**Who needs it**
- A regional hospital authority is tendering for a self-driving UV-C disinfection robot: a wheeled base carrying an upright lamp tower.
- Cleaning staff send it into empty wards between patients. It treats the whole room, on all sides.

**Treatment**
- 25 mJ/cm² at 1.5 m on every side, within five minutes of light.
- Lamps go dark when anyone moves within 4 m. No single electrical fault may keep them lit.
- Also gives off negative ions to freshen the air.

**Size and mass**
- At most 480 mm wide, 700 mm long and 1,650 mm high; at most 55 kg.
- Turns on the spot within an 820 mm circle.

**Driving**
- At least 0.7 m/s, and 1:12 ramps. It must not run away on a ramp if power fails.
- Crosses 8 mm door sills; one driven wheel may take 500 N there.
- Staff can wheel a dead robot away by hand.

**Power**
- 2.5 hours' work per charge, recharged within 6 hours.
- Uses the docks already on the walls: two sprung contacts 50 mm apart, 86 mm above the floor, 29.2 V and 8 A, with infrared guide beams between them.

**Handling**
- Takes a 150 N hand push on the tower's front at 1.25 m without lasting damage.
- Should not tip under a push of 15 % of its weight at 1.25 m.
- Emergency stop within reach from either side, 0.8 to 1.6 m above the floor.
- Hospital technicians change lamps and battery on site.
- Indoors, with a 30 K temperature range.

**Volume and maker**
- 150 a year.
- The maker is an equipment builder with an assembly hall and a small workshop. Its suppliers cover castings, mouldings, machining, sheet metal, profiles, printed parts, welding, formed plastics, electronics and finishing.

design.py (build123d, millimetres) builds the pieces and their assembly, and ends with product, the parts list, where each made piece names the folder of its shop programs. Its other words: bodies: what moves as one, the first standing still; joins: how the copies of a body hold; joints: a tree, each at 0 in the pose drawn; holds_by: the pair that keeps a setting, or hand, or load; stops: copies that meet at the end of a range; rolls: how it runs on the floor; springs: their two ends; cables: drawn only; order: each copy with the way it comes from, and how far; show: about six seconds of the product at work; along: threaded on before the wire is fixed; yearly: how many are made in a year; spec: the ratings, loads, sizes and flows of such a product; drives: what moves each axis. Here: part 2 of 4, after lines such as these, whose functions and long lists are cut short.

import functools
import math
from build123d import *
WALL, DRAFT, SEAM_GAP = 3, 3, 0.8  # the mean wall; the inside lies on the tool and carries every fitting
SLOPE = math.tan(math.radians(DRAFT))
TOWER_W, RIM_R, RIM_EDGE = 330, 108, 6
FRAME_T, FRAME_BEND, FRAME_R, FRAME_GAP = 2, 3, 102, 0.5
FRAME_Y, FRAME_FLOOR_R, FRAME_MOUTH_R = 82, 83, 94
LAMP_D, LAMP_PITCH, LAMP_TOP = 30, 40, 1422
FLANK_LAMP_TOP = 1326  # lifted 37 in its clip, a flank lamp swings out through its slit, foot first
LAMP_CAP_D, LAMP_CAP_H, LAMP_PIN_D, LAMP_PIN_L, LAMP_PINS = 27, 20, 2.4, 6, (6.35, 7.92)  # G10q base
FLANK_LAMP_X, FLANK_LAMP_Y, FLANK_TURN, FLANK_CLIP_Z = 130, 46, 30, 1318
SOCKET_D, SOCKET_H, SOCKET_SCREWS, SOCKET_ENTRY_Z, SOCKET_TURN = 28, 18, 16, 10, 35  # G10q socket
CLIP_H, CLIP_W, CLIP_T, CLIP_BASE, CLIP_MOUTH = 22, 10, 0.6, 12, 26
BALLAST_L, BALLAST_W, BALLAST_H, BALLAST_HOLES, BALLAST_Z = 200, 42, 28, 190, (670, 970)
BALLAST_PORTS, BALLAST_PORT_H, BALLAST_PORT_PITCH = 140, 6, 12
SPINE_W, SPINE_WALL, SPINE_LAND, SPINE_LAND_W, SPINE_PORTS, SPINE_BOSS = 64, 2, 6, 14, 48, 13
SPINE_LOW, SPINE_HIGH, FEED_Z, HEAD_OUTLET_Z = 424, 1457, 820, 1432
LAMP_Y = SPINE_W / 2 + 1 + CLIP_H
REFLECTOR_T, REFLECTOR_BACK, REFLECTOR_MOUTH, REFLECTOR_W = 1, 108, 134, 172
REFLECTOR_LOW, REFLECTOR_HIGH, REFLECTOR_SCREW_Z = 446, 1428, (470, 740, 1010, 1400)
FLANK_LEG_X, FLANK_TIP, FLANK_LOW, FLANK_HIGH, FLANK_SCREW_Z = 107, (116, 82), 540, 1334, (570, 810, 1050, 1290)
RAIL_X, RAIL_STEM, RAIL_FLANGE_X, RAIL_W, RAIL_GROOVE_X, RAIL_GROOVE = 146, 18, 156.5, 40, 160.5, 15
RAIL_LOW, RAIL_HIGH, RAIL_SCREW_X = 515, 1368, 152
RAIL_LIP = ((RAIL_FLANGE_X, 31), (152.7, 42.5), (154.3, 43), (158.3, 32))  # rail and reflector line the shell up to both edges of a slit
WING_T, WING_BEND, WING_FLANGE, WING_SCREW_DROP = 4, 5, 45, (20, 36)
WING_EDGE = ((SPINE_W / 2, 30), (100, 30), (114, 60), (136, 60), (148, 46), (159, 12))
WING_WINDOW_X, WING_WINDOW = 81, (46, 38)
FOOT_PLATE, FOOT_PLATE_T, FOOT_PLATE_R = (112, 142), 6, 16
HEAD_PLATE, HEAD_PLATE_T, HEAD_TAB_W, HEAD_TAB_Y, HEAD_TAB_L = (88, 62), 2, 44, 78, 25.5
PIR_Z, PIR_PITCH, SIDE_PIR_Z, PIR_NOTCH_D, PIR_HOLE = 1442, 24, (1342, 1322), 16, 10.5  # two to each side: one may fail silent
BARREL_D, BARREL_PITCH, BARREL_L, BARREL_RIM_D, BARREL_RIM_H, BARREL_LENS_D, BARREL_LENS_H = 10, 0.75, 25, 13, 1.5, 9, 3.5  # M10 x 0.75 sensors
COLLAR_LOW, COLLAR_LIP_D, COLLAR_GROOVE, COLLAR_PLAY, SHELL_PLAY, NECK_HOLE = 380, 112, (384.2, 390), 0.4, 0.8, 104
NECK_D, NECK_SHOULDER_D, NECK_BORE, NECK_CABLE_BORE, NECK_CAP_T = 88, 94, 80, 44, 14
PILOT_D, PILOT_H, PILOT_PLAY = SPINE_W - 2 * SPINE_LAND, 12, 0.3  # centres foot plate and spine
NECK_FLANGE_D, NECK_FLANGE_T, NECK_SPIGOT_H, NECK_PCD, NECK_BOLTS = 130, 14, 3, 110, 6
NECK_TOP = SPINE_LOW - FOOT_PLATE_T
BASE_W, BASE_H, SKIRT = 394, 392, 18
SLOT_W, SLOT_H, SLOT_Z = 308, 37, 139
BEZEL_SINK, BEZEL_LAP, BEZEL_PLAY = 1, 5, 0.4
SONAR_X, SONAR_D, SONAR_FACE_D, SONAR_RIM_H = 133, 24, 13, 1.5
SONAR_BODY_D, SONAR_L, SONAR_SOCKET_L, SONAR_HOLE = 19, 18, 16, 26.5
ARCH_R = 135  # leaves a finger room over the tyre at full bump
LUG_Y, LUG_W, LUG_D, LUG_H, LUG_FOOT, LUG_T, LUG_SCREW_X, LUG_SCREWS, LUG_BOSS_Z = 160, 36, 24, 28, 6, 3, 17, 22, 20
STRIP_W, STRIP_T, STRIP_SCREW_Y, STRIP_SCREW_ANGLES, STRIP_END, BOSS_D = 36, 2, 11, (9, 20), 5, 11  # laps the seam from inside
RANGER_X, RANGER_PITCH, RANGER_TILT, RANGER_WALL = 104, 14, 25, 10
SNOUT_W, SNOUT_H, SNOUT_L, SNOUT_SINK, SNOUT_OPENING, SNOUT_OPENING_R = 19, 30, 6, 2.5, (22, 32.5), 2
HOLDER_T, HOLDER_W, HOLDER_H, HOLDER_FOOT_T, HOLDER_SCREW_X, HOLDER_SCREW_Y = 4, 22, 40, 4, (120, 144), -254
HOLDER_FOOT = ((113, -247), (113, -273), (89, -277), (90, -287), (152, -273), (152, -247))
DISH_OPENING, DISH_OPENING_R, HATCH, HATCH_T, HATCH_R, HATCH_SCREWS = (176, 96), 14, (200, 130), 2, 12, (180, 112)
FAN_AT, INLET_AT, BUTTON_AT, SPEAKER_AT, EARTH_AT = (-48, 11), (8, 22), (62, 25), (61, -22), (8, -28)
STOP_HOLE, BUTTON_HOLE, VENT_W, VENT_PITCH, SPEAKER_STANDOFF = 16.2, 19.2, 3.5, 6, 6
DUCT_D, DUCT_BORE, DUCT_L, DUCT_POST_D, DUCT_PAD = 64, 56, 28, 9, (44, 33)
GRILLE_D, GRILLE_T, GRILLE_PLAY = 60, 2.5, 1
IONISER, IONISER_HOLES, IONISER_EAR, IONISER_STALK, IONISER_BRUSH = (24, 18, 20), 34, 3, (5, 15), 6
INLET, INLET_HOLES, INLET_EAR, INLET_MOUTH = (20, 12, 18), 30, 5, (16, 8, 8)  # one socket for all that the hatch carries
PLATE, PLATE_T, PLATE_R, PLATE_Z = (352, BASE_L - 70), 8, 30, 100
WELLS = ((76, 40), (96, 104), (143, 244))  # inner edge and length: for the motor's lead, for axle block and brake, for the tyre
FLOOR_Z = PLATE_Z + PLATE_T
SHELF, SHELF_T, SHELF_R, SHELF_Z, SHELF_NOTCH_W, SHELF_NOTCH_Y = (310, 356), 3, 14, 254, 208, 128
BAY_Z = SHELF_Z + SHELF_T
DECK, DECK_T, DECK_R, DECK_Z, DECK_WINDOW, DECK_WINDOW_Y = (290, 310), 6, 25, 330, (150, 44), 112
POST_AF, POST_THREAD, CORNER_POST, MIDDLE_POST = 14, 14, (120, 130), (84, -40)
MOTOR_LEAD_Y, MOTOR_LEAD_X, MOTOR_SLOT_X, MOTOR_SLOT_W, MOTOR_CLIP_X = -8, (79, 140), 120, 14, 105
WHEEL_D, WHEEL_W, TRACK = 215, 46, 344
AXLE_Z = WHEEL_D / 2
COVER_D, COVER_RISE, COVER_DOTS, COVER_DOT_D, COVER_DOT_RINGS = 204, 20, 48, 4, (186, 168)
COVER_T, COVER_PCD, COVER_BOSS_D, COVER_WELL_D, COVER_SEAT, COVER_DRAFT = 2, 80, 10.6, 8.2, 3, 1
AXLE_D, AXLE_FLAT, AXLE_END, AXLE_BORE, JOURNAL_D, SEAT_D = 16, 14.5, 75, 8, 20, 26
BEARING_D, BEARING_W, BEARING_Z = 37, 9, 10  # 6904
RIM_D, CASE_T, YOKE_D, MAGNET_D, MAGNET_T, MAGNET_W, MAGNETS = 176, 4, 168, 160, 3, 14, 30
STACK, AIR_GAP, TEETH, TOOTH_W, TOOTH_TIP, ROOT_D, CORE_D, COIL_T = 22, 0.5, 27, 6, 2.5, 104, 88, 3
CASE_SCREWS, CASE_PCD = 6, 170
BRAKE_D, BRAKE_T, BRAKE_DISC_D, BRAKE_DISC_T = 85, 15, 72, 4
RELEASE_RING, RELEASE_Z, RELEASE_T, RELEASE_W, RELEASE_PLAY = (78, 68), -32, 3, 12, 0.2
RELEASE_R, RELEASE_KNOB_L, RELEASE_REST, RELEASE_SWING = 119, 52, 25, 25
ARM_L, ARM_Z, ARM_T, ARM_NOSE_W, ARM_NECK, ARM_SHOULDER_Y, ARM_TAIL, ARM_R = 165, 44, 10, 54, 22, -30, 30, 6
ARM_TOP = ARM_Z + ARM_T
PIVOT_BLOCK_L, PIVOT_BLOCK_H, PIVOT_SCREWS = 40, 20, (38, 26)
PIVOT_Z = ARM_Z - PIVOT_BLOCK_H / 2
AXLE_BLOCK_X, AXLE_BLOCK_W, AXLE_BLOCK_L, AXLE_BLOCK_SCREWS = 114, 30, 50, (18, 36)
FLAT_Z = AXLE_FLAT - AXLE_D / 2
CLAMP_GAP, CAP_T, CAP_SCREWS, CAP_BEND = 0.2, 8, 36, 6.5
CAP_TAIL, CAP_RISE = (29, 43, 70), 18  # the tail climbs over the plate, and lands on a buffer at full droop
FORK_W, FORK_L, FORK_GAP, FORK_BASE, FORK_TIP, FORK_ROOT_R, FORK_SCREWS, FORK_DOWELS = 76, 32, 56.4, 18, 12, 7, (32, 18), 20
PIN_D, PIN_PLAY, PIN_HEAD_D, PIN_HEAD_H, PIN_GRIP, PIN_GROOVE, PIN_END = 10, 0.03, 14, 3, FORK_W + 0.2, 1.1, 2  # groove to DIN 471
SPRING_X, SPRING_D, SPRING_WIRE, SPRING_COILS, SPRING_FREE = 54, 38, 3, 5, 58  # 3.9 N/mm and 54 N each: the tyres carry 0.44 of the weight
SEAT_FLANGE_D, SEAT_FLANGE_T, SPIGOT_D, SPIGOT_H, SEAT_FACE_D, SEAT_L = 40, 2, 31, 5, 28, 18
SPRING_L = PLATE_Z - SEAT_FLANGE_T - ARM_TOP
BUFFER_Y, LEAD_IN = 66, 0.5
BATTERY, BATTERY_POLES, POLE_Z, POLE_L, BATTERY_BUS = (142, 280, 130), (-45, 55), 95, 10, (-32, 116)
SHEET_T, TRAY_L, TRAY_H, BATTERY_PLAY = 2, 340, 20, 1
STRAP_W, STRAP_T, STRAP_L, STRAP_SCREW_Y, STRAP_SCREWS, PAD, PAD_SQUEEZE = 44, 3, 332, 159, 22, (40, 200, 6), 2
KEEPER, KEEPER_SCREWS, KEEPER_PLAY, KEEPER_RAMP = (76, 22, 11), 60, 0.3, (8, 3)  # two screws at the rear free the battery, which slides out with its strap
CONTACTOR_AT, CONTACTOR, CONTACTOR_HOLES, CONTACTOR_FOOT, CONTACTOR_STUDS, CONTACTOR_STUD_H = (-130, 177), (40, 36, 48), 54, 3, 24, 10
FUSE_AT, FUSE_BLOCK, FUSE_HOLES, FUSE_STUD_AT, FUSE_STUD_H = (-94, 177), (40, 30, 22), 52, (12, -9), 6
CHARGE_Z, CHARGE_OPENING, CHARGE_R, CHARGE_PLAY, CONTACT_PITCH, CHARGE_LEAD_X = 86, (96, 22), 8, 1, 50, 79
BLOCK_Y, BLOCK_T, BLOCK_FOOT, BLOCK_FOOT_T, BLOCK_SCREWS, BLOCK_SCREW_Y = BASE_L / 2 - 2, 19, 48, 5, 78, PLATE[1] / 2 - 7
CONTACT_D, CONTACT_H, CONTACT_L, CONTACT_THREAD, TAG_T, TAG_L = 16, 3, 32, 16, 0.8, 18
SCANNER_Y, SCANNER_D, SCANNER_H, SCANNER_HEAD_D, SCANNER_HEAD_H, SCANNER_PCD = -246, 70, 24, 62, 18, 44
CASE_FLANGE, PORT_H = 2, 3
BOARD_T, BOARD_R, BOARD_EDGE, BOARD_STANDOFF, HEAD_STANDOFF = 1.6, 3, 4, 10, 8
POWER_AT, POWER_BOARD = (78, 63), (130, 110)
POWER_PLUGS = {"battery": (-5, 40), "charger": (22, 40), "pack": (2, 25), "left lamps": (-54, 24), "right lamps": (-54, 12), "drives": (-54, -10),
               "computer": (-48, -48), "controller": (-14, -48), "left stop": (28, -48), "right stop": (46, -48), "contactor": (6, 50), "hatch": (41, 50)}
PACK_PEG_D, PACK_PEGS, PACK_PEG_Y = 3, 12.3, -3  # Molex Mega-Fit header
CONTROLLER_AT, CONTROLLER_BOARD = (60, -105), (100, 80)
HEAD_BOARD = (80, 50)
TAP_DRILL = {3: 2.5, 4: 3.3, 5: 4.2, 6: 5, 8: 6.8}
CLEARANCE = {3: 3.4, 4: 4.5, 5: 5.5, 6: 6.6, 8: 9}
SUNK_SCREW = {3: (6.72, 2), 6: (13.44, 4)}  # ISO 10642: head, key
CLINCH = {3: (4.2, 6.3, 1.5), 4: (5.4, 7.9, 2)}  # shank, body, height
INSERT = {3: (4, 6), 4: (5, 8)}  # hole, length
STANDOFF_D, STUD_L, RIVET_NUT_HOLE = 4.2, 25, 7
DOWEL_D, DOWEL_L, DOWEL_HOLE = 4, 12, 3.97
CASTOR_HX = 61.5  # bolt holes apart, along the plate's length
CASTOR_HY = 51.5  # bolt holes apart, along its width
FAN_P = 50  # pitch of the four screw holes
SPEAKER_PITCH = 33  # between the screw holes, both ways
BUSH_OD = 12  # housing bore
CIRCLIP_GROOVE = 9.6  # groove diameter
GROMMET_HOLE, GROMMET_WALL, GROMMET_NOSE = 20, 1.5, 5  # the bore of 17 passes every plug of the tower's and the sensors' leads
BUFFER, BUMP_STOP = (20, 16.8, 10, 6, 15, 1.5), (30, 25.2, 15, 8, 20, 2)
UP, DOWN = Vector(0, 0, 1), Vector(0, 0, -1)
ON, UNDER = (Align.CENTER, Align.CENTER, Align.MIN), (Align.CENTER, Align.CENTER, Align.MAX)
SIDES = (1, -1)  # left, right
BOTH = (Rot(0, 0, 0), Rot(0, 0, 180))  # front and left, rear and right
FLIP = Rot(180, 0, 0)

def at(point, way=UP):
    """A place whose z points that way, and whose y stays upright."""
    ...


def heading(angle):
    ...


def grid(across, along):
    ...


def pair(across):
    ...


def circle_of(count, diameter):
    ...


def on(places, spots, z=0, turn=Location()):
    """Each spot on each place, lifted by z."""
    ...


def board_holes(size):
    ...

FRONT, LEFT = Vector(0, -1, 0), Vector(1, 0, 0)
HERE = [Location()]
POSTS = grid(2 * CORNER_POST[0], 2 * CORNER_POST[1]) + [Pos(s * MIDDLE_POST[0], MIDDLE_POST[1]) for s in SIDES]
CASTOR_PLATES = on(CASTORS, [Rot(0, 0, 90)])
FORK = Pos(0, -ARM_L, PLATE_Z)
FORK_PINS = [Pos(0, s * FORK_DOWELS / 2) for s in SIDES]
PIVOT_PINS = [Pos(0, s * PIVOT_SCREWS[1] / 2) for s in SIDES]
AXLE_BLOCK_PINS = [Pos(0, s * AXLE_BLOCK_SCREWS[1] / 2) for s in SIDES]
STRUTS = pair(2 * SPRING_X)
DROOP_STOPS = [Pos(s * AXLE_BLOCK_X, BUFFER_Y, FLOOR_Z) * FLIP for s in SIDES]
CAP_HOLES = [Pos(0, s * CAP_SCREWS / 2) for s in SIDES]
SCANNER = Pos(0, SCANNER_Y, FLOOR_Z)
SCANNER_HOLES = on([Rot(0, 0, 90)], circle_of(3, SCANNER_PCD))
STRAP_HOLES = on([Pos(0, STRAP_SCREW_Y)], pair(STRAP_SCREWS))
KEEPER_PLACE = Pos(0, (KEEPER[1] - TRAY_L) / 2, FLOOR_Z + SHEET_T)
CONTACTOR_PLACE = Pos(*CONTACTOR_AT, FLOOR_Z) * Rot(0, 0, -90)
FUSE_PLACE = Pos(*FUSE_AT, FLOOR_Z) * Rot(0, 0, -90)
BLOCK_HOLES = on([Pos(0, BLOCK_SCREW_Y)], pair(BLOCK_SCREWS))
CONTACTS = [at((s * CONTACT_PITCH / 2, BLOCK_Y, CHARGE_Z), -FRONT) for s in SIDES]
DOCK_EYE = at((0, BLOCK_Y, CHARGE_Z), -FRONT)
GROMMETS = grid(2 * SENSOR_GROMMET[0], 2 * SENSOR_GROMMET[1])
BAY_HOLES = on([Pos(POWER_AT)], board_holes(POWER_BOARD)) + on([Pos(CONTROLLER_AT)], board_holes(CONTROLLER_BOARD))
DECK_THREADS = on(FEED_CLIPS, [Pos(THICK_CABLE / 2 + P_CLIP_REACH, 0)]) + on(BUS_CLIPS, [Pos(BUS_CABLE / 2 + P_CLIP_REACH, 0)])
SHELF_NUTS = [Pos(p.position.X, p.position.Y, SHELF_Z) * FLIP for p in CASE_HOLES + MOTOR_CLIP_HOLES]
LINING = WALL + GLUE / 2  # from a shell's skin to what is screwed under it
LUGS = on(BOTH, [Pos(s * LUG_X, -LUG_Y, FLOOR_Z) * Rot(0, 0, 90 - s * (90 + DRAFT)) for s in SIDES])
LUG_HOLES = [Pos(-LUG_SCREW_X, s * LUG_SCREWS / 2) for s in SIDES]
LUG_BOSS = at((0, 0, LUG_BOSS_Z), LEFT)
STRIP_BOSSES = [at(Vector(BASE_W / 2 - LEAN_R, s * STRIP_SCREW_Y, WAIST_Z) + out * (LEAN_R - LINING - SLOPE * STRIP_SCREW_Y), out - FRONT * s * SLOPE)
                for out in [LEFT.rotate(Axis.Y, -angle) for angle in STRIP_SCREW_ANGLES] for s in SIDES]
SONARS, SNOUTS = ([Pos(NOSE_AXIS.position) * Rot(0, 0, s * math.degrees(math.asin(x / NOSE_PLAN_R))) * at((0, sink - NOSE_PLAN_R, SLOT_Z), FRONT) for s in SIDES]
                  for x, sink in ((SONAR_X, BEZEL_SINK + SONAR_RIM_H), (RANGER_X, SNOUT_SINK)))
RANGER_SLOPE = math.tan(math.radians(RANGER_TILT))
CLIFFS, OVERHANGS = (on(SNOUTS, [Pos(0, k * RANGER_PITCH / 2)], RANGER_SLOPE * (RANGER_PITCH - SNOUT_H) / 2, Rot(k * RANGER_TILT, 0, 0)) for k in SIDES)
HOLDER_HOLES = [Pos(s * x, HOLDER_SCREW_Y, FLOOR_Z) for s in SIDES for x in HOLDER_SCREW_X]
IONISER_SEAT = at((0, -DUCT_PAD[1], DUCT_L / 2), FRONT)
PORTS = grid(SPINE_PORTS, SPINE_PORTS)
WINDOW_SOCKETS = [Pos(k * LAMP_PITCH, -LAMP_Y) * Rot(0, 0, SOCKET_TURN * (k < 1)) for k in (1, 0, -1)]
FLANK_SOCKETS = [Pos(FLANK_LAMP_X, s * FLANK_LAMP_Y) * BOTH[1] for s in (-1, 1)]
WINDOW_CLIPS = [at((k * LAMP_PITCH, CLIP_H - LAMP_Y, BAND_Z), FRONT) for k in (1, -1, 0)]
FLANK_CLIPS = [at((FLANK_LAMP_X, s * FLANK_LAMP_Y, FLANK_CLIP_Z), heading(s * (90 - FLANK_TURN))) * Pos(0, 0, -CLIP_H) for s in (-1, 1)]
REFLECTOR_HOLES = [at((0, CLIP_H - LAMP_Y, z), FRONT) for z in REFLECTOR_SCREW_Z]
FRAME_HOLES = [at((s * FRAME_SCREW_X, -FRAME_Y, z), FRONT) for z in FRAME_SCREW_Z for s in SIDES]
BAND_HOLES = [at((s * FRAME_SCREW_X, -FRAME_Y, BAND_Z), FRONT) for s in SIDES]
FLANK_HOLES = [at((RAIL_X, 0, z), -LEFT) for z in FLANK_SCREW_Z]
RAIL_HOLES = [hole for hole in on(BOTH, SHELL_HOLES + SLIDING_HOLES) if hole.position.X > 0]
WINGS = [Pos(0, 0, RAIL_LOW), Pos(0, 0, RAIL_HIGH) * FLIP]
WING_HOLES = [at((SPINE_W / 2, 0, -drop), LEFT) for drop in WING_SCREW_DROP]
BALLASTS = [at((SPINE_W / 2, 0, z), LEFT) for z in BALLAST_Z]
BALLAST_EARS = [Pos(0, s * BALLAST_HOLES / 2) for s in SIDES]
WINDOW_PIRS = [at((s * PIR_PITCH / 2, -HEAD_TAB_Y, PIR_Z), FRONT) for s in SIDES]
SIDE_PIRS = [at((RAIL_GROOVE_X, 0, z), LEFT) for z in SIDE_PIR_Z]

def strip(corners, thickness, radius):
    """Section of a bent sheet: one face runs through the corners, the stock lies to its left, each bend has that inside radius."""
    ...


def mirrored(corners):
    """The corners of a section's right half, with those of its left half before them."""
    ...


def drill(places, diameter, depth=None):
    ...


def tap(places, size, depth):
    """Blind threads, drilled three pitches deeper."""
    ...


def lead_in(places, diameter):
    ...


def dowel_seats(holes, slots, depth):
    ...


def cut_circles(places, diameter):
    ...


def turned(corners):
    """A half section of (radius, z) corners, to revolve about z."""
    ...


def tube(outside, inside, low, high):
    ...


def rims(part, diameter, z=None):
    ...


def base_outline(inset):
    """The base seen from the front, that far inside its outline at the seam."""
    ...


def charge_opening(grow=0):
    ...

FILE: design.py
def make_lug():
    with BuildPart() as lug:
        with BuildSketch(Plane.XZ):
            Polygon((0, 0), (0, LUG_H), (-LUG_T, LUG_H), (-LUG_T, LUG_FOOT), (-LUG_D, LUG_FOOT), (-LUG_D, 0), align=None)
        extrude(amount=LUG_W / 2, both=True)
        with BuildSketch(Plane.XZ):
            Polygon((0, LUG_H), (-BOSS_D, LUG_H), (-LUG_D, LUG_FOOT), (0, LUG_FOOT), align=None)
        extrude(amount=BOSS_D / 2, both=True)
        chamfer([edge for edge in lug.edges().filter_by(Axis.Z) if edge.center().X > -1], 1)
        drill(LUG_HOLES, CLEARANCE[4])
        drill([LUG_BOSS], INSERT[4][0], INSERT[4][1] + 1)
    return lug.part


def seam_band(inset):
    """The base to both sides of its seam, that far under its skin."""
    with BuildPart() as band:
        for y in (-STRIP_W / 2, 0, STRIP_W / 2):
            with BuildSketch(Plane.XZ.offset(y)):
                add(base_outline(inset + abs(y) * SLOPE))
        loft(ruled=True)
    return band.part


def make_seam_strip():
    with BuildPart() as lap:
        add(seam_band(LINING))
        add(seam_band(LINING + STRIP_T), mode=Mode.SUBTRACT)
        with Locations((COLLAR_LIP_D / 2 + STRIP_END, -STRIP_W, AXLE_Z + ARCH_R + STRIP_END)):
            Box(BASE_W, 2 * STRIP_W, BASE_H, align=Align.MIN, mode=Mode.INTERSECT)
        with Locations(*on(STRIP_BOSSES, HERE, -STRIP_T / 2)):
            Cylinder(BOSS_D / 2, INSERT[4][1], align=UNDER)
        drill(on(STRIP_BOSSES, HERE, 1), INSERT[4][0], 2 * INSERT[4][1])
    return lap.part


def make_left_holder():
    side = Plane(SNOUTS[0] * Rot(0, 90, 0))  # x runs back from the snout's lips, y up
    notch, top, floor = RANGER_SLOPE * SNOUT_H / 2, HOLDER_H / 2, FLOOR_Z - SLOT_Z
    ridge = notch + RANGER_WALL / math.cos(math.radians(RANGER_TILT))
    with BuildPart() as holder:
        with BuildSketch(Plane.XY.offset(FLOOR_Z)) as foot:
            Polygon(*HOLDER_FOOT, align=None)
            fillet(foot.vertices(), 2)
        extrude(amount=HOLDER_FOOT_T)
        with BuildSketch(side):  # the wall, with a seat for each nut
            Polygon((SNOUT_L, floor), (SNOUT_L + HOLDER_T, floor), (ridge - RANGER_SLOPE * top, -top), (ridge, 0), (ridge - RANGER_SLOPE * top, top), (SNOUT_L, top), align=None)
        extrude(amount=HOLDER_W / 2, both=True)
        with Locations(SNOUTS[0]):
            Box(SNOUT_W, SNOUT_H, SNOUT_L, align=UNDER)
        with BuildSketch(side):
            Polygon((0, -SNOUT_H / 2), (notch, 0), (0, SNOUT_H / 2), align=None)
        extrude(amount=HOLDER_W, both=True, mode=Mode.SUBTRACT)
        with Locations(SONARS[0]):
            Cylinder(SONAR_D / 2, SONAR_SOCKET_L, align=UNDER)
        with Locations(SONARS[0] * Pos(0, 0, -SONAR_SOCKET_L)):
            Box(SONAR_BODY_D, SLOT_Z - FLOOR_Z, HOLDER_FOOT_T, align=(Align.CENTER, Align.MAX, Align.MIN))
        drill(SONARS[:1], SONAR_BODY_D + BEZEL_PLAY, SONAR_L)
        drill([CLIFFS[0], OVERHANGS[0]], PIR_HOLE, RANGER_WALL + 1)
        drill(on(HOLDER_HOLES[:2], HERE, HOLDER_FOOT_T), CLEARANCE[4], HOLDER_FOOT_T)
    return holder.part


def make_right_holder():
    with BuildPart() as holder:
        add(make_left_holder())
        mirror(about=Plane.YZ, mode=Mode.REPLACE)
    return holder.part


DOME_R = ((COVER_D / 2) ** 2 + (COVER_RISE - 1) ** 2) / (2 * (COVER_RISE - 1))
COVER_BOSSES = circle_of(3, COVER_PCD)
COVER_VENTS = [dot for k, ring in enumerate(COVER_DOT_RINGS) for dot in on([Rot(0, 0, (k + 0.5) * 180 / COVER_DOTS)], circle_of(COVER_DOTS, ring))]


def cover_hollow():
    """The room under the wheel cover's dome, round its three bosses."""
    inside, top = DOME_R - COVER_T, COVER_RISE - COVER_T
    with BuildPart() as hollow:
        with BuildSketch(Plane.XZ):
            with BuildLine():
                arc = RadiusArc((0, top), (math.sqrt(top * (2 * inside - top)), 0), inside)
                Polyline(arc @ 1, (0, 0), arc @ 0)
            make_face()
        revolve()
        with BuildSketch():
            with Locations(*COVER_BOSSES):
                Circle(COVER_BOSS_D / 2)
        extrude(amount=COVER_RISE, taper=-COVER_DRAFT, mode=Mode.SUBTRACT)
        fillet([e for e in hollow.edges(Select.NEW) if e.bounding_box().min.Z > COVER_T], COVER_T / 4)
    return hollow.part


def cover_dome():
    """The wheel cover before it is hollowed, with the wells for its screws."""
    rim = COVER_D / 2
    with BuildPart() as dome:
        with BuildSketch(Plane.XZ):
            with BuildLine():
                RadiusArc((0, COVER_RISE), (rim, 1), DOME_R)
                Polyline((rim, 1), (rim, 0), (0, 0), (0, COVER_RISE))
            make_face()
        revolve()
        with BuildSketch(Plane.XY.offset(COVER_SEAT)):
            with Locations(*COVER_BOSSES):
                Circle(COVER_WELL_D / 2)
        extrude(amount=COVER_RISE, taper=-COVER_DRAFT, mode=Mode.SUBTRACT)
        fillet(rims(dome, COVER_WELL_D, COVER_SEAT), COVER_T / 4)
        drill(COVER_BOSSES, CLEARANCE[4], COVER_RISE)
    return dome.part


def make_wheel_cover():
    with BuildPart() as cover:
        add(cover_dome())
        add(cover_hollow(), mode=Mode.SUBTRACT)
        drill(COVER_VENTS, COVER_DOT_D, COVER_RISE)
    return cover.part


def vents(centre, across, rows):
    """Cuts slots that fill a circle."""
    for k in range(rows):
        rise = (k - (rows - 1) / 2) * VENT_PITCH
        with Locations((centre[0], centre[1] + rise)):
            SlotOverall(round(math.sqrt(across ** 2 - 4 * rise ** 2)), VENT_W, mode=Mode.SUBTRACT)


def make_hatch():
    with BuildPart() as hatch:
        with BuildSketch():
            RectangleRounded(*HATCH, HATCH_R)
            cut_circles(grid(*HATCH_SCREWS), CLEARANCE[5])
            cut_circles([Pos(FAN_AT)], GRILLE_D + GRILLE_PLAY)
            cut_circles(on([Pos(FAN_AT)], grid(FAN_P, FAN_P)) + [Pos(EARTH_AT)], CLEARANCE[4])
            cut_circles([Pos(BUTTON_AT)], BUTTON_HOLE)
            cut_circles(on([Pos(SPEAKER_AT)], grid(SPEAKER_PITCH, SPEAKER_PITCH)), STANDOFF_D)
            cut_circles(on([Pos(INLET_AT)], pair(INLET_HOLES)), CLEARANCE[3])
            vents(SPEAKER_AT, SPEAKER_PITCH, 5)
        extrude(amount=HATCH_T)
    return hatch.part


def make_air_duct():
    with BuildPart() as duct:
        with BuildSketch():
            Circle(DUCT_D / 2)
            with Locations(*grid(FAN_P, FAN_P)):
                Circle(DUCT_POST_D / 2)
            Rectangle(*DUCT_PAD, align=(Align.CENTER, Align.MAX))
            cut_circles(HERE, DUCT_BORE)
            cut_circles(grid(FAN_P, FAN_P), CLEARANCE[4])
        extrude(amount=DUCT_L)
        with BuildSketch():  # the grille stands in the hatch's hole and centres the duct
            Circle(GRILLE_D / 2)
            vents((0, 0), DUCT_BORE - 2, 9)
        extrude(amount=-GRILLE_T)
        chamfer(rims(duct, GRILLE_D, -GRILLE_T), LEAD_IN)
        drill([IONISER_SEAT], IONISER_STALK[0] + LEAD_IN, IONISER_STALK[1])
        drill(on([IONISER_SEAT], pair(IONISER_HOLES)), INSERT[3][0], INSERT[3][1] + 1)
    return duct.part


# ---------------------------------------------------------------- the tower's skeleton

def spine_section():
    half, wall, land = SPINE_W / 2, SPINE_W / 2 - SPINE_WALL, SPINE_W / 2 - SPINE_LAND
    boss = half - SPINE_BOSS
    side = mirrored([(SPINE_LAND_W / 2, land), (SPINE_LAND_W / 2, wall), (boss, wall)]) + [(boss, boss)]
    with BuildSketch() as section:
        RectangleRounded(SPINE_W, SPINE_W, 2)
        Polygon(*[Vector(p).rotate(Axis.Z, -90 * k) for k in range(4) for p in side], align=None, mode=Mode.SUBTRACT)
        fillet([v for v in section.vertices() if max(abs(v.X), abs(v.Y)) < half - 1], 1.5)
        cut_circles(PORTS, TAP_DRILL[6])
    return section.sketch


SPINE_THREADS = {3: on(BOTH, REFLECTOR_HOLES + WINDOW_CLIPS[-1:], -REFLECTOR_T), 4: on(BOTH, on(BALLASTS, BALLAST_EARS)), 5: on(BOTH, on(WINGS, WING_HOLES))}
SPINE_OUTLETS = on(BOTH, [at((SPINE_W / 2, 0, z), LEFT) for z in (FEED_Z, HEAD_OUTLET_Z)])
SPINE_ENDS = on(HERE, PORTS, SPINE_LOW, FLIP) + on(HERE, PORTS, SPINE_HIGH)
SPINE_END_THREAD = 18


def make_spine():
    with BuildPart() as spine:
        extrude(Pos(0, 0, SPINE_LOW) * spine_section(), amount=SPINE_HIGH - SPINE_LOW)
        drill(SPINE_ENDS, 6, SPINE_END_THREAD)
        for diameter, places in (*SPINE_THREADS.items(), (GROMMET_HOLE, SPINE_OUTLETS)):
            drill(places, diameter, SPINE_LAND + 2)
    return spine.part


def rail_section():
    def skin(y):
        return (TOWER_W / 2 - LINING - SLOPE * y, y)

    half = [(RAIL_X, RAIL_STEM / 2), (RAIL_FLANGE_X, RAIL_STEM / 2), *RAIL_LIP, skin(RAIL_W / 2), skin(RAIL_GROOVE / 2), (RAIL_GROOVE_X, RAIL_GROOVE / 2)]
    with BuildSketch() as section:
        Polygon(*half, *[(x, -y) for x, y in half[::-1]], align=None)
        fillet(section.vertices(), 0.5)
    return section.sketch


RAIL_ENDS = on(WINGS, [Pos(RAIL_SCREW_X, 0)], 0, FLIP)
RAIL_END_THREAD, RAIL_FACE_THREAD = 11, 7


def make_rail():
    with BuildPart() as rail:
        extrude(Pos(0, 0, RAIL_LOW) * rail_section(), amount=RAIL_HIGH - RAIL_LOW, dir=UP)
        tap(RAIL_ENDS, 5, RAIL_END_THREAD)
        tap(FLANK_HOLES, 3, RAIL_FACE_THREAD)
        drill(RAIL_HOLES, 3, 3 * WALL)
        drill(SIDE_PIRS, BARREL_D)
    return rail.part


def make_window_reflector():
    mouth = FRAME_T - FRAME_Y
    section = strip(mirrored([(REFLECTOR_BACK / 2, CLIP_H - LAMP_Y), (REFLECTOR_MOUTH / 2, mouth), (REFLECTOR_W / 2, mouth)]), REFLECTOR_T, REFLECTOR_T)
    with BuildPart() as reflector:
        extrude(Pos(0, 0, REFLECTOR_LOW) * section, amount=REFLECTOR_HIGH - REFLECTOR_LOW, dir=UP)
        drill(REFLECTOR_HOLES + WINDOW_CLIPS[-1:], CLEARANCE[3], 2 * REFLECTOR_T)
        drill(FRAME_HOLES + BAND_HOLES + WINDOW_CLIPS[:-1], CLINCH[3][0], 2 * FRAME_T)
    return reflector.part


def make_flank_reflector():
    seat, slant = FLANK_CLIPS[1].position, math.tan(math.radians(FLANK_TURN))
    half = [(x, seat.Y - slant * (x - seat.X)) for x in (RAIL_X, FLANK_LEG_X)] + [FLANK_TIP]
    section = strip([(x, -y) for x, y in half[::-1]] + half, REFLECTOR_T, REFLECTOR_T)
    with BuildPart() as reflector:
        extrude(Pos(0, 0, FLANK_LOW) * section, amount=FLANK_HIGH - FLANK_LOW, dir=UP)
        drill(FLANK_HOLES, CLEARANCE[3], 2 * REFLECTOR_T)
        drill(SIDE_PIRS[1:], PIR_HOLE)  # the upper sensor passes over the reflector
        drill(FLANK_CLIPS, CLINCH[3][0], 2 * REFLECTOR_T)
    return reflector.part


def make_wing():
    section = strip([(WING_EDGE[-1][0], 0), (SPINE_W / 2, 0), (SPINE_W / 2, -WING_FLANGE)], WING_T, WING_BEND)
    with BuildPart() as wing:
        extrude(Plane.XZ * section, amount=SPINE_W, both=True)
        with BuildSketch() as outline:
            Polygon(*[(x, -y) for x, y in WING_EDGE], *WING_EDGE[::-1], align=None)
            fillet([v for v in outline.vertices() if v.X > SPINE_W], 2 * WING_T)
            with Locations((WING_WINDOW_X, 0)):
                RectangleRounded(*WING_WINDOW, 2 * WING_T, mode=Mode.SUBTRACT)
            cut_circles(on(FLANK_SOCKETS, pair(SOCKET_SCREWS)), CLEARANCE[3])
            cut_circles([Pos(RAIL_SCREW_X, 0)], CLEARANCE[5])
        extrude(amount=WING_FLANGE, dir=DOWN, mode=Mode.INTERSECT)
        drill(WING_HOLES, CLEARANCE[5], 2 * WING_T)
    return wing.part


FOOT_HOLES = on(BOTH, on(WINDOW_SOCKETS, pair(SOCKET_SCREWS)))


def make_foot_plate():
    with BuildPart() as plate:
        with BuildSketch():
            RectangleRounded(*FOOT_PLATE, FOOT_PLATE_R)
            cut_circles(HERE, PILOT_D)
            cut_circles(PORTS, CLEARANCE[6])
            cut_circles(FOOT_HOLES, CLEARANCE[3])
        extrude(amount=FOOT_PLATE_T)
    return plate.part


def make_head_plate():
    section = strip(mirrored([(HEAD_TAB_Y, HEAD_PLATE_T), (HEAD_TAB_Y, HEAD_PLATE_T - HEAD_TAB_L)])[::-1], HEAD_PLATE_T, HEAD_PLATE_T)
    with BuildPart() as plate:
        extrude(Plane.YZ * section, amount=HEAD_TAB_W / 2, both=True)
        with BuildSketch():
            RectangleRounded(*HEAD_PLATE, 4)
        extrude(amount=HEAD_PLATE_T)
        drill(PORTS, CLEARANCE[6])
        drill(board_holes(HEAD_BOARD), STANDOFF_D)
        drill(on([Pos(0, 0, -SPINE_HIGH)], WINDOW_PIRS), PIR_HOLE)
    return plate.part


NECK_L, NECK_SHOULDER_Z = NECK_TOP - DECK_Z - DECK_T, COLLAR_LOW - DECK_Z - DECK_T


def neck_section():
    """From the bore's mouth at the deck round the outside to the top, and down the bore."""
    pilot = (PILOT_D - PILOT_PLAY) / 2
    return [(NECK_BORE / 2, -NECK_SPIGOT_H), (NECK_D / 2, -NECK_SPIGOT_H), (NECK_D / 2, 0), (NECK_FLANGE_D / 2, 0), (NECK_FLANGE_D / 2, NECK_FLANGE_T),
            (NECK_SHOULDER_D / 2, NECK_FLANGE_T), (NECK_SHOULDER_D / 2, NECK_SHOULDER_Z), (NECK_D / 2, NECK_SHOULDER_Z), (NECK_D / 2, NECK_L),
            (pilot, NECK_L), (pilot, NECK_L + PILOT_H), (NECK_CABLE_BORE / 2, NECK_L + PILOT_H), (NECK_CABLE_BORE / 2, NECK_L - NECK_CAP_T), (NECK_BORE / 2, NECK_L - NECK_CAP_T)]


def make_neck_post():
    with BuildPart() as post:
        revolve(turned(neck_section()))
        chamfer(rims(post, NECK_D, -NECK_SPIGOT_H) + rims(post, NECK_D, NECK_L) + rims(post, NECK_FLANGE_D) + rims(post, PILOT_D - PILOT_PLAY, NECK_L + PILOT_H), 1)
        drill(circle_of(NECK_BOLTS, NECK_PCD), 8)
        drill(on(HERE, PORTS, NECK_L), CLEARANCE[6], NECK_CAP_T)
    return post.part


# ---------------------------------------------------------------- chassis

PLATE_HOLES = {CLEARANCE[6]: POSTS, CLEARANCE[3]: on([SCANNER], SCANNER_HOLES)}

PLATE_THREADS = {8: on(CASTOR_PLATES, grid(CASTOR_HX, CASTOR_HY)), 6: on([FORK], grid(*FORK_SCREWS)) + DROOP_STOPS, 5: STRAP_HOLES + on([KEEPER_PLACE], pair(KEEPER_SCREWS)),
                 4: on([CONTACTOR_PLACE], pair(CONTACTOR_HOLES)) + on([FUSE_PLACE], pair(FUSE_HOLES)) + BLOCK_HOLES + on(LUGS, LUG_HOLES) + on(BOTH, HOLDER_HOLES)}
PLATE_DOWELS, PLATE_SLOTS = (on([Pos(0, -ARM_L)], [pin], 0, FLIP) for pin in FORK_PINS)


def make_bottom_plate():
    with BuildPart() as plate:
        with BuildSketch() as outline:
            RectangleRounded(*PLATE, PLATE_R)
            for x, length in WELLS:
                with Locations(*pair(PLATE[0])):
                    Rectangle(PLATE[0] - 2 * x, length, mode=Mode.SUBTRACT)
            fillet([v for v in outline.vertices() if abs(v.Y) < WELLS[-1][1] / 2 + 1], PLATE_T)
            for diameter, places in (*PLATE_HOLES.items(), *PLATE_THREADS.items()):
                cut_circles(places, diameter)
        extrude(amount=PLATE_T)
        dowel_seats(PLATE_DOWELS, PLATE_SLOTS, PLATE_T)
        with Locations(*on(STRUTS, HERE, PLATE_T)):
            CounterSinkHole(CLEARANCE[6] / 2, SUNK_SCREW[6][0] / 2, PLATE_T, 90)
    return plate.part


def make_shelf():
    with BuildPart() as shelf:
        with BuildSketch() as outline:
            Rectangle(*SHELF)
            with Locations((0, SHELF[1] / 2)):
                Rectangle(SHELF_NOTCH_W, SHELF[1] - 2 * SHELF_NOTCH_Y, mode=Mode.SUBTRACT)
            fillet(outline.vertices(), SHELF_R)
            with Locations(*on([Pos(0, MOTOR_LEAD_Y)], pair(SHELF[0]))):  # the motors' leads are laid in from the edge, plug and all
                SlotOverall(SHELF[0] - 2 * MOTOR_SLOT_X, MOTOR_SLOT_W, mode=Mode.SUBTRACT)
            cut_circles(POSTS, CLEARANCE[6])
            cut_circles(GROMMETS, GROMMET_HOLE)
            cut_circles(SHELF_NUTS, CLINCH[4][0])
            cut_circles(BAY_HOLES, STANDOFF_D)
        extrude(amount=SHELF_T)
    return shelf.part


def make_deck():
    with BuildPart() as deck:
        with BuildSketch():
            RectangleRounded(*DECK, DECK_R)
            with Locations((0, DECK_WINDOW_Y), (0, -DECK_WINDOW_Y)):
                SlotOverall(*DECK_WINDOW, mode=Mode.SUBTRACT)
            cut_circles(HERE, NECK_D + COLLAR_PLAY)
            cut_circles(circle_of(NECK_BOLTS, NECK_PCD), CLEARANCE[8])
            cut_circles(DECK_THREADS, 4)
            cut_circles(POSTS, CLEARANCE[6])
        extrude(amount=DECK_T)
    return deck.part


LOWER_POST_L, UPPER_POST_L = SHELF_Z - FLOOR_Z, DECK_Z - BAY_Z


def post(length):
    with BuildPart() as bar:
        with BuildSketch():
            RegularPolygon(POST_AF / 2, 6, major_radius=False)
        extrude(amount=length)
        tap([FLIP, Pos(0, 0, length)], 6, POST_THREAD)
    return bar.part


def make_lower_post():
    return post(LOWER_POST_L)


def make_upper_post():
    return post(UPPER_POST_L)


def hat(inside, height, length, thickness):
    """Section of a bent bridge that stands on two feet."""
    return strip(mirrored([(inside / 2, height), (inside / 2, 0), (length / 2, 0)]), thickness, thickness)


def make_tray():
    half = (BATTERY[0] + BATTERY_PLAY) / 2 + SHEET_T
    with BuildPart() as tray:
        extrude(Plane.XZ * strip(mirrored([(half, 0), (half, TRAY_H)]), SHEET_T, SHEET_T), amount=TRAY_L / 2, both=True)
        drill(STRAP_HOLES + on([Pos(0, KEEPER_PLACE.position.Y)], pair(KEEPER_SCREWS)), CLEARANCE[5])
    return tray.part


STRAP_H = BATTERY[2] + PAD[2] - PAD_SQUEEZE


def make_strap():
    with BuildPart() as strap:
        extrude(Plane.YZ * hat(BATTERY[1] + BATTERY_PLAY, STRAP_H, STRAP_L, STRAP_T), amount=STRAP_W / 2, both=True)
        drill(STRAP_HOLES, CLEARANCE[5])
    return strap.part


def make_keeper():
    end, mouth, roof = (TRAY_L - STRAP_L - KEEPER[1]) / 2 - KEEPER_PLAY, KEEPER[1] / 2, STRAP_T
    with BuildPart() as keeper:
        with BuildSketch():
            RectangleRounded(*KEEPER[:2], 3)
            cut_circles(pair(KEEPER_SCREWS), CLEARANCE[5])
        extrude(amount=KEEPER[2])
        with BuildSketch(Plane.YZ):  # the ramp draws the strap's front foot down against the pad
            Polygon((end, 0), (mouth, 0), (mouth, roof + KEEPER_RAMP[1]), (mouth - KEEPER_RAMP[0], roof), (end, roof), align=None)
        extrude(amount=STRAP_W / 2 + KEEPER_PLAY, both=True, mode=Mode.SUBTRACT)
    return keeper.part


def make_pad():
    with BuildPart() as pad:
        with BuildSketch():
            RectangleRounded(*PAD[:2], 4)
        extrude(amount=PAD[2])
    return pad.part


def make_contact_block():
    here = Pos(0, -BLOCK_Y, -PLATE_Z)
    with BuildPart() as block:
        extrude(Pos(0, 0, -PLATE_Z) * charge_opening(-CHARGE_PLAY), amount=BLOCK_T, dir=FRONT)
        with BuildSketch():
            with Locations((0, -(BLOCK_FOOT + BLOCK_T / 2) / 2)):
                RectangleRounded(CHARGE_OPENING[0] - 2 * CHARGE_PLAY, BLOCK_FOOT - BLOCK_T / 2, 3)
        extrude(amount=-BLOCK_FOOT_T)
        drill(on([here], CONTACTS), CLEARANCE[6], BLOCK_T)
        drill([here * DOCK_EYE], PIR_HOLE, BLOCK_T)
        drill(on([here], BLOCK_HOLES, PLATE_Z), CLEARANCE[4], BLOCK_FOOT_T)
    return block.part


def make_contact():
    with BuildPart() as contact:
        revolve(turned([(0, CONTACT_H), (CONTACT_D / 2, CONTACT_H), (CONTACT_D / 2, 0), (3, 0), (3, -CONTACT_L), (0, -CONTACT_L)]))
        chamfer(rims(contact, CONTACT_D, CONTACT_H) + rims(contact, 6, -CONTACT_L), 0.8)
    return contact.part


def board(size):
    with BuildPart() as bare:
        with BuildSketch():
            RectangleRounded(*size, BOARD_R)
            cut_circles(board_holes(size), 3.2)
        extrude(amount=BOARD_T)
    return bare.part


def make_power_board():
    with BuildPart() as bare:
        add(board(POWER_BOARD))
        drill(on([Pos(POWER_PLUGS["pack"]) * Pos(0, PACK_PEG_Y)], pair(PACK_PEGS)), PACK_PEG_D)
    return bare.part


def make_controller_board():
    return board(CONTROLLER_BOARD)


def make_head_board():
    return board(HEAD_BOARD)


# ---------------------------------------------------------------- suspension

FORK_PIN = at((FORK_W / 2, 0, PIVOT_Z - PLATE_Z), LEFT)
AXLE_BLOCK_H = AXLE_Z + FLAT_Z - CLAMP_GAP - ARM_TOP  # the top lies just under the axle's flat, so that the cap squeezes the axle
AXLE_SEATS = [at((s * AXLE_BLOCK_W / 2, 0, AXLE_Z - ARM_TOP), LEFT * s) for s in SIDES]
BUSH_SEATS = [at((s * ARM_NOSE_W / 2, 0, PIVOT_Z - ARM_Z), LEFT * s) for s in SIDES]
ARM_HOLES = on([Pos(0, -ARM_L)], grid(*PIVOT_SCREWS)) + on(pair(2 * AXLE_BLOCK_X), grid(*AXLE_BLOCK_SCREWS))
ARM_DOWELS, ARM_SLOTS = (on([Pos(0, -ARM_L)], [nose], 0, FLIP) + on(pair(2 * AXLE_BLOCK_X), [side], ARM_T) for nose, side in zip(PIVOT_PINS, AXLE_BLOCK_PINS))
BLOCK_THREAD, CAP_THREAD, SEAT_THREAD = 17, 19, 10


def fork_outline():
    tip, gap = PIVOT_Z - PLATE_Z - FORK_TIP, FORK_GAP / 2
    with BuildSketch(Plane.XZ) as outline:
        Polygon(*mirrored([(gap, -FORK_BASE), (gap, tip), (FORK_W / 2, tip), (FORK_W / 2, 0)]), align=None)
        fillet([v for v in outline.vertices() if abs(v.Y + FORK_BASE) < 1], FORK_ROOT_R)
        chamfer([v for v in outline.vertices() if v.Y < tip + 1], 2 * LEAD_IN)
    return outline.sketch


def make_fork():
    with BuildPart() as fork:
        extrude(fork_outline(), amount=FORK_L / 2, both=True)
        drill([FORK_PIN], PIN_D)
        lead_in([FORK_PIN], PIN_D)
        drill(grid(*FORK_SCREWS), CLEARANCE[6])
        drill(FORK_PINS, DOWEL_HOLE, DOWEL_L / 2)
        lead_in(FORK_PINS, DOWEL_HOLE)
    return fork.part


def make_arm():
    nose, side = ARM_NOSE_W / 2, AXLE_BLOCK_X + AXLE_BLOCK_W / 2
    with BuildPart() as arm:
        with BuildSketch() as outline:
            Polygon(*mirrored([(nose, -ARM_L - PIVOT_BLOCK_L / 2), (nose, ARM_NECK - ARM_L), (side, ARM_SHOULDER_Y), (side, ARM_TAIL)]), align=None)
            fillet(outline.vertices(), ARM_R)
            for diameter, places in ((CLEARANCE[5], ARM_HOLES), (BUMP_STOP[3], STRUTS)):
                cut_circles(places, diameter)
        extrude(amount=ARM_T)
        dowel_seats(ARM_DOWELS, ARM_SLOTS, ARM_T)
    return arm.part


def block_outline(length, low, high):
    with BuildSketch(Plane.YZ) as outline:
        with Locations((0, (low + high) / 2)):
            RectangleRounded(length, high - low, 1)
    return outline.sketch


def make_pivot_block():
    with BuildPart() as block:
        extrude(block_outline(PIVOT_BLOCK_L, -PIVOT_BLOCK_H, 0), amount=ARM_NOSE_W / 2, both=True)
        drill(BUSH_SEATS[:1], BUSH_OD)
        lead_in(BUSH_SEATS, BUSH_OD)
        drill(grid(*PIVOT_SCREWS), 5)
        drill(PIVOT_PINS, DOWEL_HOLE, DOWEL_L / 2)
        lead_in(PIVOT_PINS, DOWEL_HOLE)
    return block.part


def make_axle_block():
    with BuildPart() as block:
        extrude(block_outline(AXLE_BLOCK_L, 0, AXLE_BLOCK_H), amount=AXLE_BLOCK_W / 2, both=True)
        drill(AXLE_SEATS[:1], AXLE_D)
        lead_in(AXLE_SEATS, AXLE_D)
        tap(on(CAP_HOLES, HERE, AXLE_BLOCK_H), 5, CAP_THREAD)
        tap(on(grid(*AXLE_BLOCK_SCREWS), [FLIP]), 5, BLOCK_THREAD)
        drill(on(AXLE_BLOCK_PINS, [FLIP]), DOWEL_HOLE, DOWEL_L / 2)
        lead_in(on(AXLE_BLOCK_PINS, [FLIP]), DOWEL_HOLE)
    return block.part


def cap_outline():
    (heel, knee, tip), toe = CAP_TAIL, -AXLE_BLOCK_L / 2
    inner = [(knee, CAP_RISE), (heel - CAP_T / 4, CAP_T)]
    with BuildSketch() as outline:
        Polygon((toe, 0), (heel, 0), inner[0], (tip, CAP_RISE), (tip, CAP_RISE + CAP_T), (knee - CAP_T / 2, CAP_RISE + CAP_T), inner[1], (toe, CAP_T), align=None)
        fillet([v for v in outline.vertices() if all((Vector(v) - corner).length > 1 for corner in inner)], 2)
        fillet([outline.vertices().sort_by_distance(corner)[0] for corner in inner], CAP_BEND)
    return Plane.YZ * outline.sketch


def make_axle_cap():
    with BuildPart() as cap:
        extrude(cap_outline(), amount=AXLE_BLOCK_W / 2, both=True)
        drill(CAP_HOLES, CLEARANCE[5])
    return cap.part


def make_pivot_pin():
    with BuildPart() as pin:
        Cylinder(PIN_HEAD_D / 2, PIN_HEAD_H, align=ON)
        Cylinder((PIN_D - PIN_PLAY) / 2, PIN_GRIP + PIN_GROOVE + PIN_END, align=UNDER)
        chamfer([pin.edges().sort_by(Axis.Z)[k] for k in (0, -1)], 0.5)
        revolve(tube(PIN_HEAD_D, CIRCLIP_GROOVE, -PIN_GRIP - PIN_GROOVE, -PIN_GRIP), mode=Mode.SUBTRACT)
    return pin.part


def make_spring():
    with BuildPart() as spring:
        revolve(tube(SPRING_D, SPRING_D - 2 * SPRING_WIRE, 0, SPRING_L))
    return spring.part


def seat_section():
    return [(0, 0), (SEAT_FLANGE_D / 2, 0), (SEAT_FLANGE_D / 2, -SEAT_FLANGE_T), (SPIGOT_D / 2, -SEAT_FLANGE_T), (SPIGOT_D / 2, -SEAT_FLANGE_T - SPIGOT_H),
            (SEAT_FACE_D / 2, -SEAT_L), (0, -SEAT_L)]


def make_spring_seat():
    with BuildPart() as seat:
        revolve(turned(seat_section()))
        tap(HERE, 6, SEAT_THREAD)
    return seat.part


# ---------------------------------------------------------------- hub motor (z outward, the axle's flat toward -x)

CASE_Z = WHEEL_W / 2 - CASE_T
STATOR_R = MAGNET_D / 2 - MAGNET_T - AIR_GAP
SHOULDER_Z = AXLE_BLOCK_X + AXLE_BLOCK_W / 2 - TRACK / 2


def make_motor_axle():
    end, journal, seat, tip = AXLE_D / 2 - 0.02, JOURNAL_D / 2, SEAT_D / 2, BEARING_Z + BEARING_W - 0.5
    with BuildPart() as axle:
        revolve(turned([(AXLE_BORE / 2, -AXLE_END), (end - 0.5, -AXLE_END), (end, 0.5 - AXLE_END), (end, SHOULDER_Z), (journal, SHOULDER_Z), (journal, -BEARING_Z),
                        (seat, -BEARING_Z), (seat, BEARING_Z), (journal, BEARING_Z), (journal, tip), (0, tip), (0, 0), (AXLE_BORE / 2, 0)]))
        with Locations((-FLAT_Z - AXLE_D / 2, 0, SHOULDER_Z)):
            Box(AXLE_D, AXLE_D, AXLE_END, align=UNDER, mode=Mode.SUBTRACT)
    return axle.part


def make_motor_carrier():
    with BuildPart() as carrier:
        revolve(tube(CORE_D, SEAT_D, -CASE_T / 2, CASE_T / 2))
        revolve(tube(SEAT_D + 2 * CASE_T, SEAT_D, -2 * CASE_T, 2 * CASE_T))
        revolve(tube(CORE_D, CORE_D - CASE_T, -2 * CASE_T, 2 * CASE_T))
        drill(circle_of(6, (CORE_D + SEAT_D) / 2), 4 * CASE_T)
    return carrier.part


def make_motor_stator():
    with BuildPart() as stator:
        with BuildSketch():
            Circle(STATOR_R)
            Circle(STATOR_R - TOOTH_TIP, mode=Mode.SUBTRACT)
            with PolarLocations(STATOR_R, TEETH, 180 / TEETH):
                Rectangle(3 * TOOTH_TIP, COIL_T, mode=Mode.SUBTRACT)
            with PolarLocations(0, TEETH):
                Rectangle(STATOR_R - 1, TOOTH_W, align=(Align.MIN, Align.CENTER))
            Circle(ROOT_D / 2)
            Circle(CORE_D / 2, mode=Mode.SUBTRACT)
        extrude(amount=STACK / 2, both=True)
    return stator.part


def make_motor_windings():
    start, length = ROOT_D / 2 + 2, STATOR_R - TOOTH_TIP - ROOT_D / 2 - 3
    with BuildPart() as windings:
        with BuildSketch(*[Plane(at(heading(360 * k / TEETH) * start, heading(360 * k / TEETH))) for k in range(TEETH)]):
            RectangleRounded(TOOTH_W + 2 * COIL_T, STACK + 2 * COIL_T, COIL_T)
            Rectangle(TOOTH_W, STACK, mode=Mode.SUBTRACT)
        extrude(amount=length)
        revolve(tube(2 * start + 4 * COIL_T, 2 * start + 2 * COIL_T, -STACK / 2 - COIL_T - 1.5, 1 - STACK / 2 - COIL_T))  # the star point
    return windings.part


def make_motor_encoder():
    board_z = -CASE_T / 2 - BOARD_T
    with BuildPart() as encoder:
        revolve(tube(CORE_D - 2 * CASE_T, BEARING_D + CASE_T, board_z, -CASE_T / 2))
        with Locations(*on([Rot(0, 0, 30)], circle_of(3, CORE_D - 6 * CASE_T), board_z)):
            Box(10, 12, 4, align=UNDER)
    return encoder.part


def make_motor_magnets():
    with BuildPart() as ring:
        with BuildSketch():
            Circle(YOKE_D / 2)
            Circle(MAGNET_D / 2 - MAGNET_T, mode=Mode.SUBTRACT)
            with PolarLocations(MAGNET_D / 2 - MAGNET_T, MAGNETS):
                Rectangle(2 * MAGNET_T, math.pi * MAGNET_D / MAGNETS - MAGNET_W, mode=Mode.SUBTRACT)
        extrude(amount=STACK / 2, both=True)
    return ring.part


def make_motor_shell():
    with BuildPart() as shell:
        revolve(tube(RIM_D, YOKE_D, -CASE_Z, CASE_Z))
        revolve(tube(RIM_D, 0, CASE_Z, WHEEL_W / 2))
        revolve(tube(BEARING_D + 2 * CASE_T, BEARING_D, BEARING_Z, CASE_Z))
        revolve(tube(BEARING_D - CASE_T, 0, CASE_Z, CASE_Z + 1), mode=Mode.SUBTRACT)
        with Locations(*on(circle_of(3, COVER_PCD), HERE, CASE_Z)):
            Cylinder(5, CASE_T + 2, align=UNDER)
        drill(on(circle_of(3, COVER_PCD), HERE, WHEEL_W / 2), 4, 2 * CASE_T + 1)
    return shell.part


def make_motor_lid():
    with BuildPart() as lid:
        revolve(tube(RIM_D, BEARING_D - CASE_T, -WHEEL_W / 2, -CASE_Z))
        revolve(tube(BEARING_D + 2 * CASE_T, BEARING_D, -CASE_Z, -BEARING_Z))
        revolve(tube(CORE_D - 3 * CASE_T, BEARING_D + 2 * CASE_T, -BEARING_Z - 1, -BEARING_Z))  # code disc
        with Locations(*on(circle_of(CASE_SCREWS, CASE_PCD), HERE, -WHEEL_W / 2)):
            Cylinder(2.8, 2, align=UNDER)
    return lid.part


def make_brake_body():
    """Coil, springs and armature, keyed to the axle."""
    face = -WHEEL_W / 2 - BRAKE_DISC_T - 0.2
    with BuildPart() as brake:
        revolve(tube(BRAKE_D, JOURNAL_D, face - BRAKE_T, face))
        chamfer(rims(brake, BRAKE_D), 1)
        with BuildSketch(Plane.XY.offset(RELEASE_Z - RELEASE_PLAY / 2)):  # the cam ring's track, with a window for a left and for a right lever
            Circle((RELEASE_RING[0] + RELEASE_PLAY) / 2)
            for s in SIDES:
                with PolarLocations(0, 3, s * (90 + RELEASE_REST), s * RELEASE_SWING, endpoint=True):
                    Rectangle(BRAKE_D, RELEASE_W + RELEASE_PLAY, align=(Align.MIN, Align.CENTER))
            Circle((RELEASE_RING[1] - RELEASE_PLAY) / 2, mode=Mode.SUBTRACT)
        extrude(amount=RELEASE_T + RELEASE_PLAY, mode=Mode.SUBTRACT)
    return brake.part


def make_brake_lever():
    with BuildPart() as lever:
        with BuildSketch(Plane.XY.offset(RELEASE_Z)):
            Circle(RELEASE_RING[0] / 2)
            Rectangle(RELEASE_R, RELEASE_W, align=(Align.MIN, Align.CENTER))
            Circle(RELEASE_RING[1] / 2, mode=Mode.SUBTRACT)
        extrude(amount=RELEASE_T)
        with Locations((RELEASE_R, 0, RELEASE_Z)):
            Cylinder(RELEASE_W / 2, RELEASE_KNOB_L, align=ON)
        fillet(rims(lever, RELEASE_W, RELEASE_Z + RELEASE_KNOB_L), RELEASE_W / 4)
    return lever.part


def make_brake_disc():
    return sleeve(BRAKE_DISC_D, BEARING_D, -WHEEL_W / 2 - BRAKE_DISC_T, -WHEEL_W / 2)


def make_motor_seal():
    with BuildPart() as seal:
        revolve(tube(BEARING_D - CASE_T, JOURNAL_D + 0.1, -WHEEL_W / 2, -CASE_Z - 0.5))
    return seal.part


def bearing_ring(outside, inside):
    with BuildPart() as ring:
        revolve(tube(outside, inside, BEARING_Z, BEARING_Z + BEARING_W))
        chamfer(ring.edges().filter_by(GeomType.CIRCLE), 0.3)
    return ring.part


def make_motor_inner_ring():
    return bearing_ring(SEAT_D, JOURNAL_D)


def make_motor_outer_ring():
    return bearing_ring(BEARING_D, SEAT_D + 0.1)


def make_tyre():
    with BuildPart() as tyre:
        revolve(tube(WHEEL_D, RIM_D, -WHEEL_W / 2, WHEEL_W / 2))
        fillet(rims(tyre, WHEEL_D), WHEEL_W / 5)
        for z in (-8, 6):
            revolve(tube(WHEEL_D + 1, WHEEL_D - 4, z, z + 2), mode=Mode.SUBTRACT)
    return tyre.part


# ---------------------------------------------------------------- lamps, sensors and electrical units

def lamp(length):
    with BuildPart() as quartz:
        revolve(tube(LAMP_D, 0, LAMP_CAP_H, length))
        fillet(rims(quartz, LAMP_D, length), LAMP_D / 5)
        Cylinder(LAMP_CAP_D / 2, LAMP_CAP_H, align=ON)
        with Locations(*grid(*LAMP_PINS)):
            Cylinder(LAMP_PIN_D / 2, LAMP_PIN_L, align=UNDER)
    return quartz.part


def make_window_lamp():
    return lamp(LAMP_TOP - SPINE_LOW - SOCKET_H)


def make_flank_lamp():
    return lamp(FLANK_LAMP_TOP - RAIL_LOW - SOCKET_H)


def make_socket():
    with BuildPart() as socket:
        Cylinder(SOCKET_D / 2, SOCKET_H, align=ON)
        chamfer(rims(socket, SOCKET_D), 0.4)
        drill(on(grid(*LAMP_PINS), HERE, SOCKET_H), LAMP_PIN_D + 0.1, LAMP_PIN_L + 0.5)
        drill(pair(SOCKET_SCREWS), 3, 6)
        drill([at((SOCKET_D / 2, 0, SOCKET_ENTRY_Z), LEFT)], 4, 2)
    return socket.part


def make_lamp_clip():
    with BuildPart() as clip:
        with BuildSketch(Plane.XZ):
            Rectangle(CLIP_BASE + 2 * CLIP_T, CLIP_H, align=(Align.CENTER, Align.MIN))
            with Locations((0, CLIP_H)):
                Circle(LAMP_D / 2 + CLIP_T)
                Circle(LAMP_D / 2, mode=Mode.SUBTRACT)
                Rectangle(CLIP_MOUTH, LAMP_D, align=(Align.CENTER, Align.MIN), mode=Mode.SUBTRACT)
            with Locations((0, CLIP_T)):
                Rectangle(CLIP_BASE, CLIP_H, align=(Align.CENTER, Align.MIN), mode=Mode.SUBTRACT)
            for s in SIDES:  # lead-in lips
                with Locations((s * (CLIP_MOUTH + CLIP_T) / 2, CLIP_H + math.sqrt(LAMP_D ** 2 - CLIP_MOUTH ** 2) / 2 + CLIP_T / 2)):
                    Rectangle(CLIP_T, 4, rotation=-s * 30, align=(Align.CENTER, Align.MIN))
        extrude(amount=CLIP_W / 2, both=True)
        drill(HERE, CLEARANCE[3], 1)
    return clip.part


def make_ballast():
    with BuildPart() as ballast:
        Box(BALLAST_W, BALLAST_L - 22, BALLAST_H, align=ON)
        fillet(ballast.edges().group_by(Axis.Z)[-1].filter_by(Axis.Y), 3)
        Box(BALLAST_W, BALLAST_L, CASE_FLANGE, align=ON)
        drill(BALLAST_EARS, CLEARANCE[4])
        with Locations(*[(0, s * BALLAST_PORTS / 2, BALLAST_H) for s in SIDES]):
            Box(3 * BALLAST_PORT_PITCH, 10, BALLAST_PORT_H, align=ON)
    return ballast.part


def barrel(lens):
    with BuildPart() as sensor:
        Cylinder(BARREL_D / 2, BARREL_L, align=UNDER)
        Cylinder(BARREL_RIM_D / 2, BARREL_RIM_H, align=ON)
        Cylinder(BARREL_LENS_D / 2, BARREL_RIM_H + lens, align=ON)
        fillet(rims(sensor, BARREL_LENS_D, BARREL_RIM_H + lens), lens - 0.2)
    return sensor.part


def make_presence_sensor():
    return barrel(BARREL_LENS_H)


def make_cliff_sensor():
    return barrel(1)


def make_overhang_sensor():
    return barrel(1)


def make_dock_receiver():
    return barrel(1)


def make_sonar_body():
    with BuildPart() as body:
        Cylinder(SONAR_BODY_D / 2, SONAR_L, align=UNDER)
        Cylinder(SONAR_D / 2, SONAR_RIM_H, align=ON)
        chamfer(rims(body, SONAR_D, SONAR_RIM_H) + rims(body, SONAR_BODY_D, -SONAR_L), 0.6)
        drill([Pos(0, 0, SONAR_RIM_H)], SONAR_FACE_D, SONAR_L / 2)
    return body.part


def make_sonar_face():
    with BuildPart() as transducer:
        revolve(tube(SONAR_FACE_D, 0, SONAR_RIM_H - SONAR_L / 2, SONAR_RIM_H))
        fillet(rims(transducer, SONAR_FACE_D, SONAR_RIM_H), 0.8)
    return transducer.part


def make_scanner_base():
    with BuildPart() as base:
        Cylinder(SCANNER_D / 2, SCANNER_H, align=ON)
        fillet(rims(base, SCANNER_D, SCANNER_H), 3)
        Cylinder(10, SCANNER_H + SCANNER_HEAD_H / 2, align=ON)
        with Locations((-SCANNER_D / 2, 0, SCANNER_H / 2)):
            Box(2 * PORT_H, 14, 8)
        drill(SCANNER_HOLES, 3, 7)
    return base.part
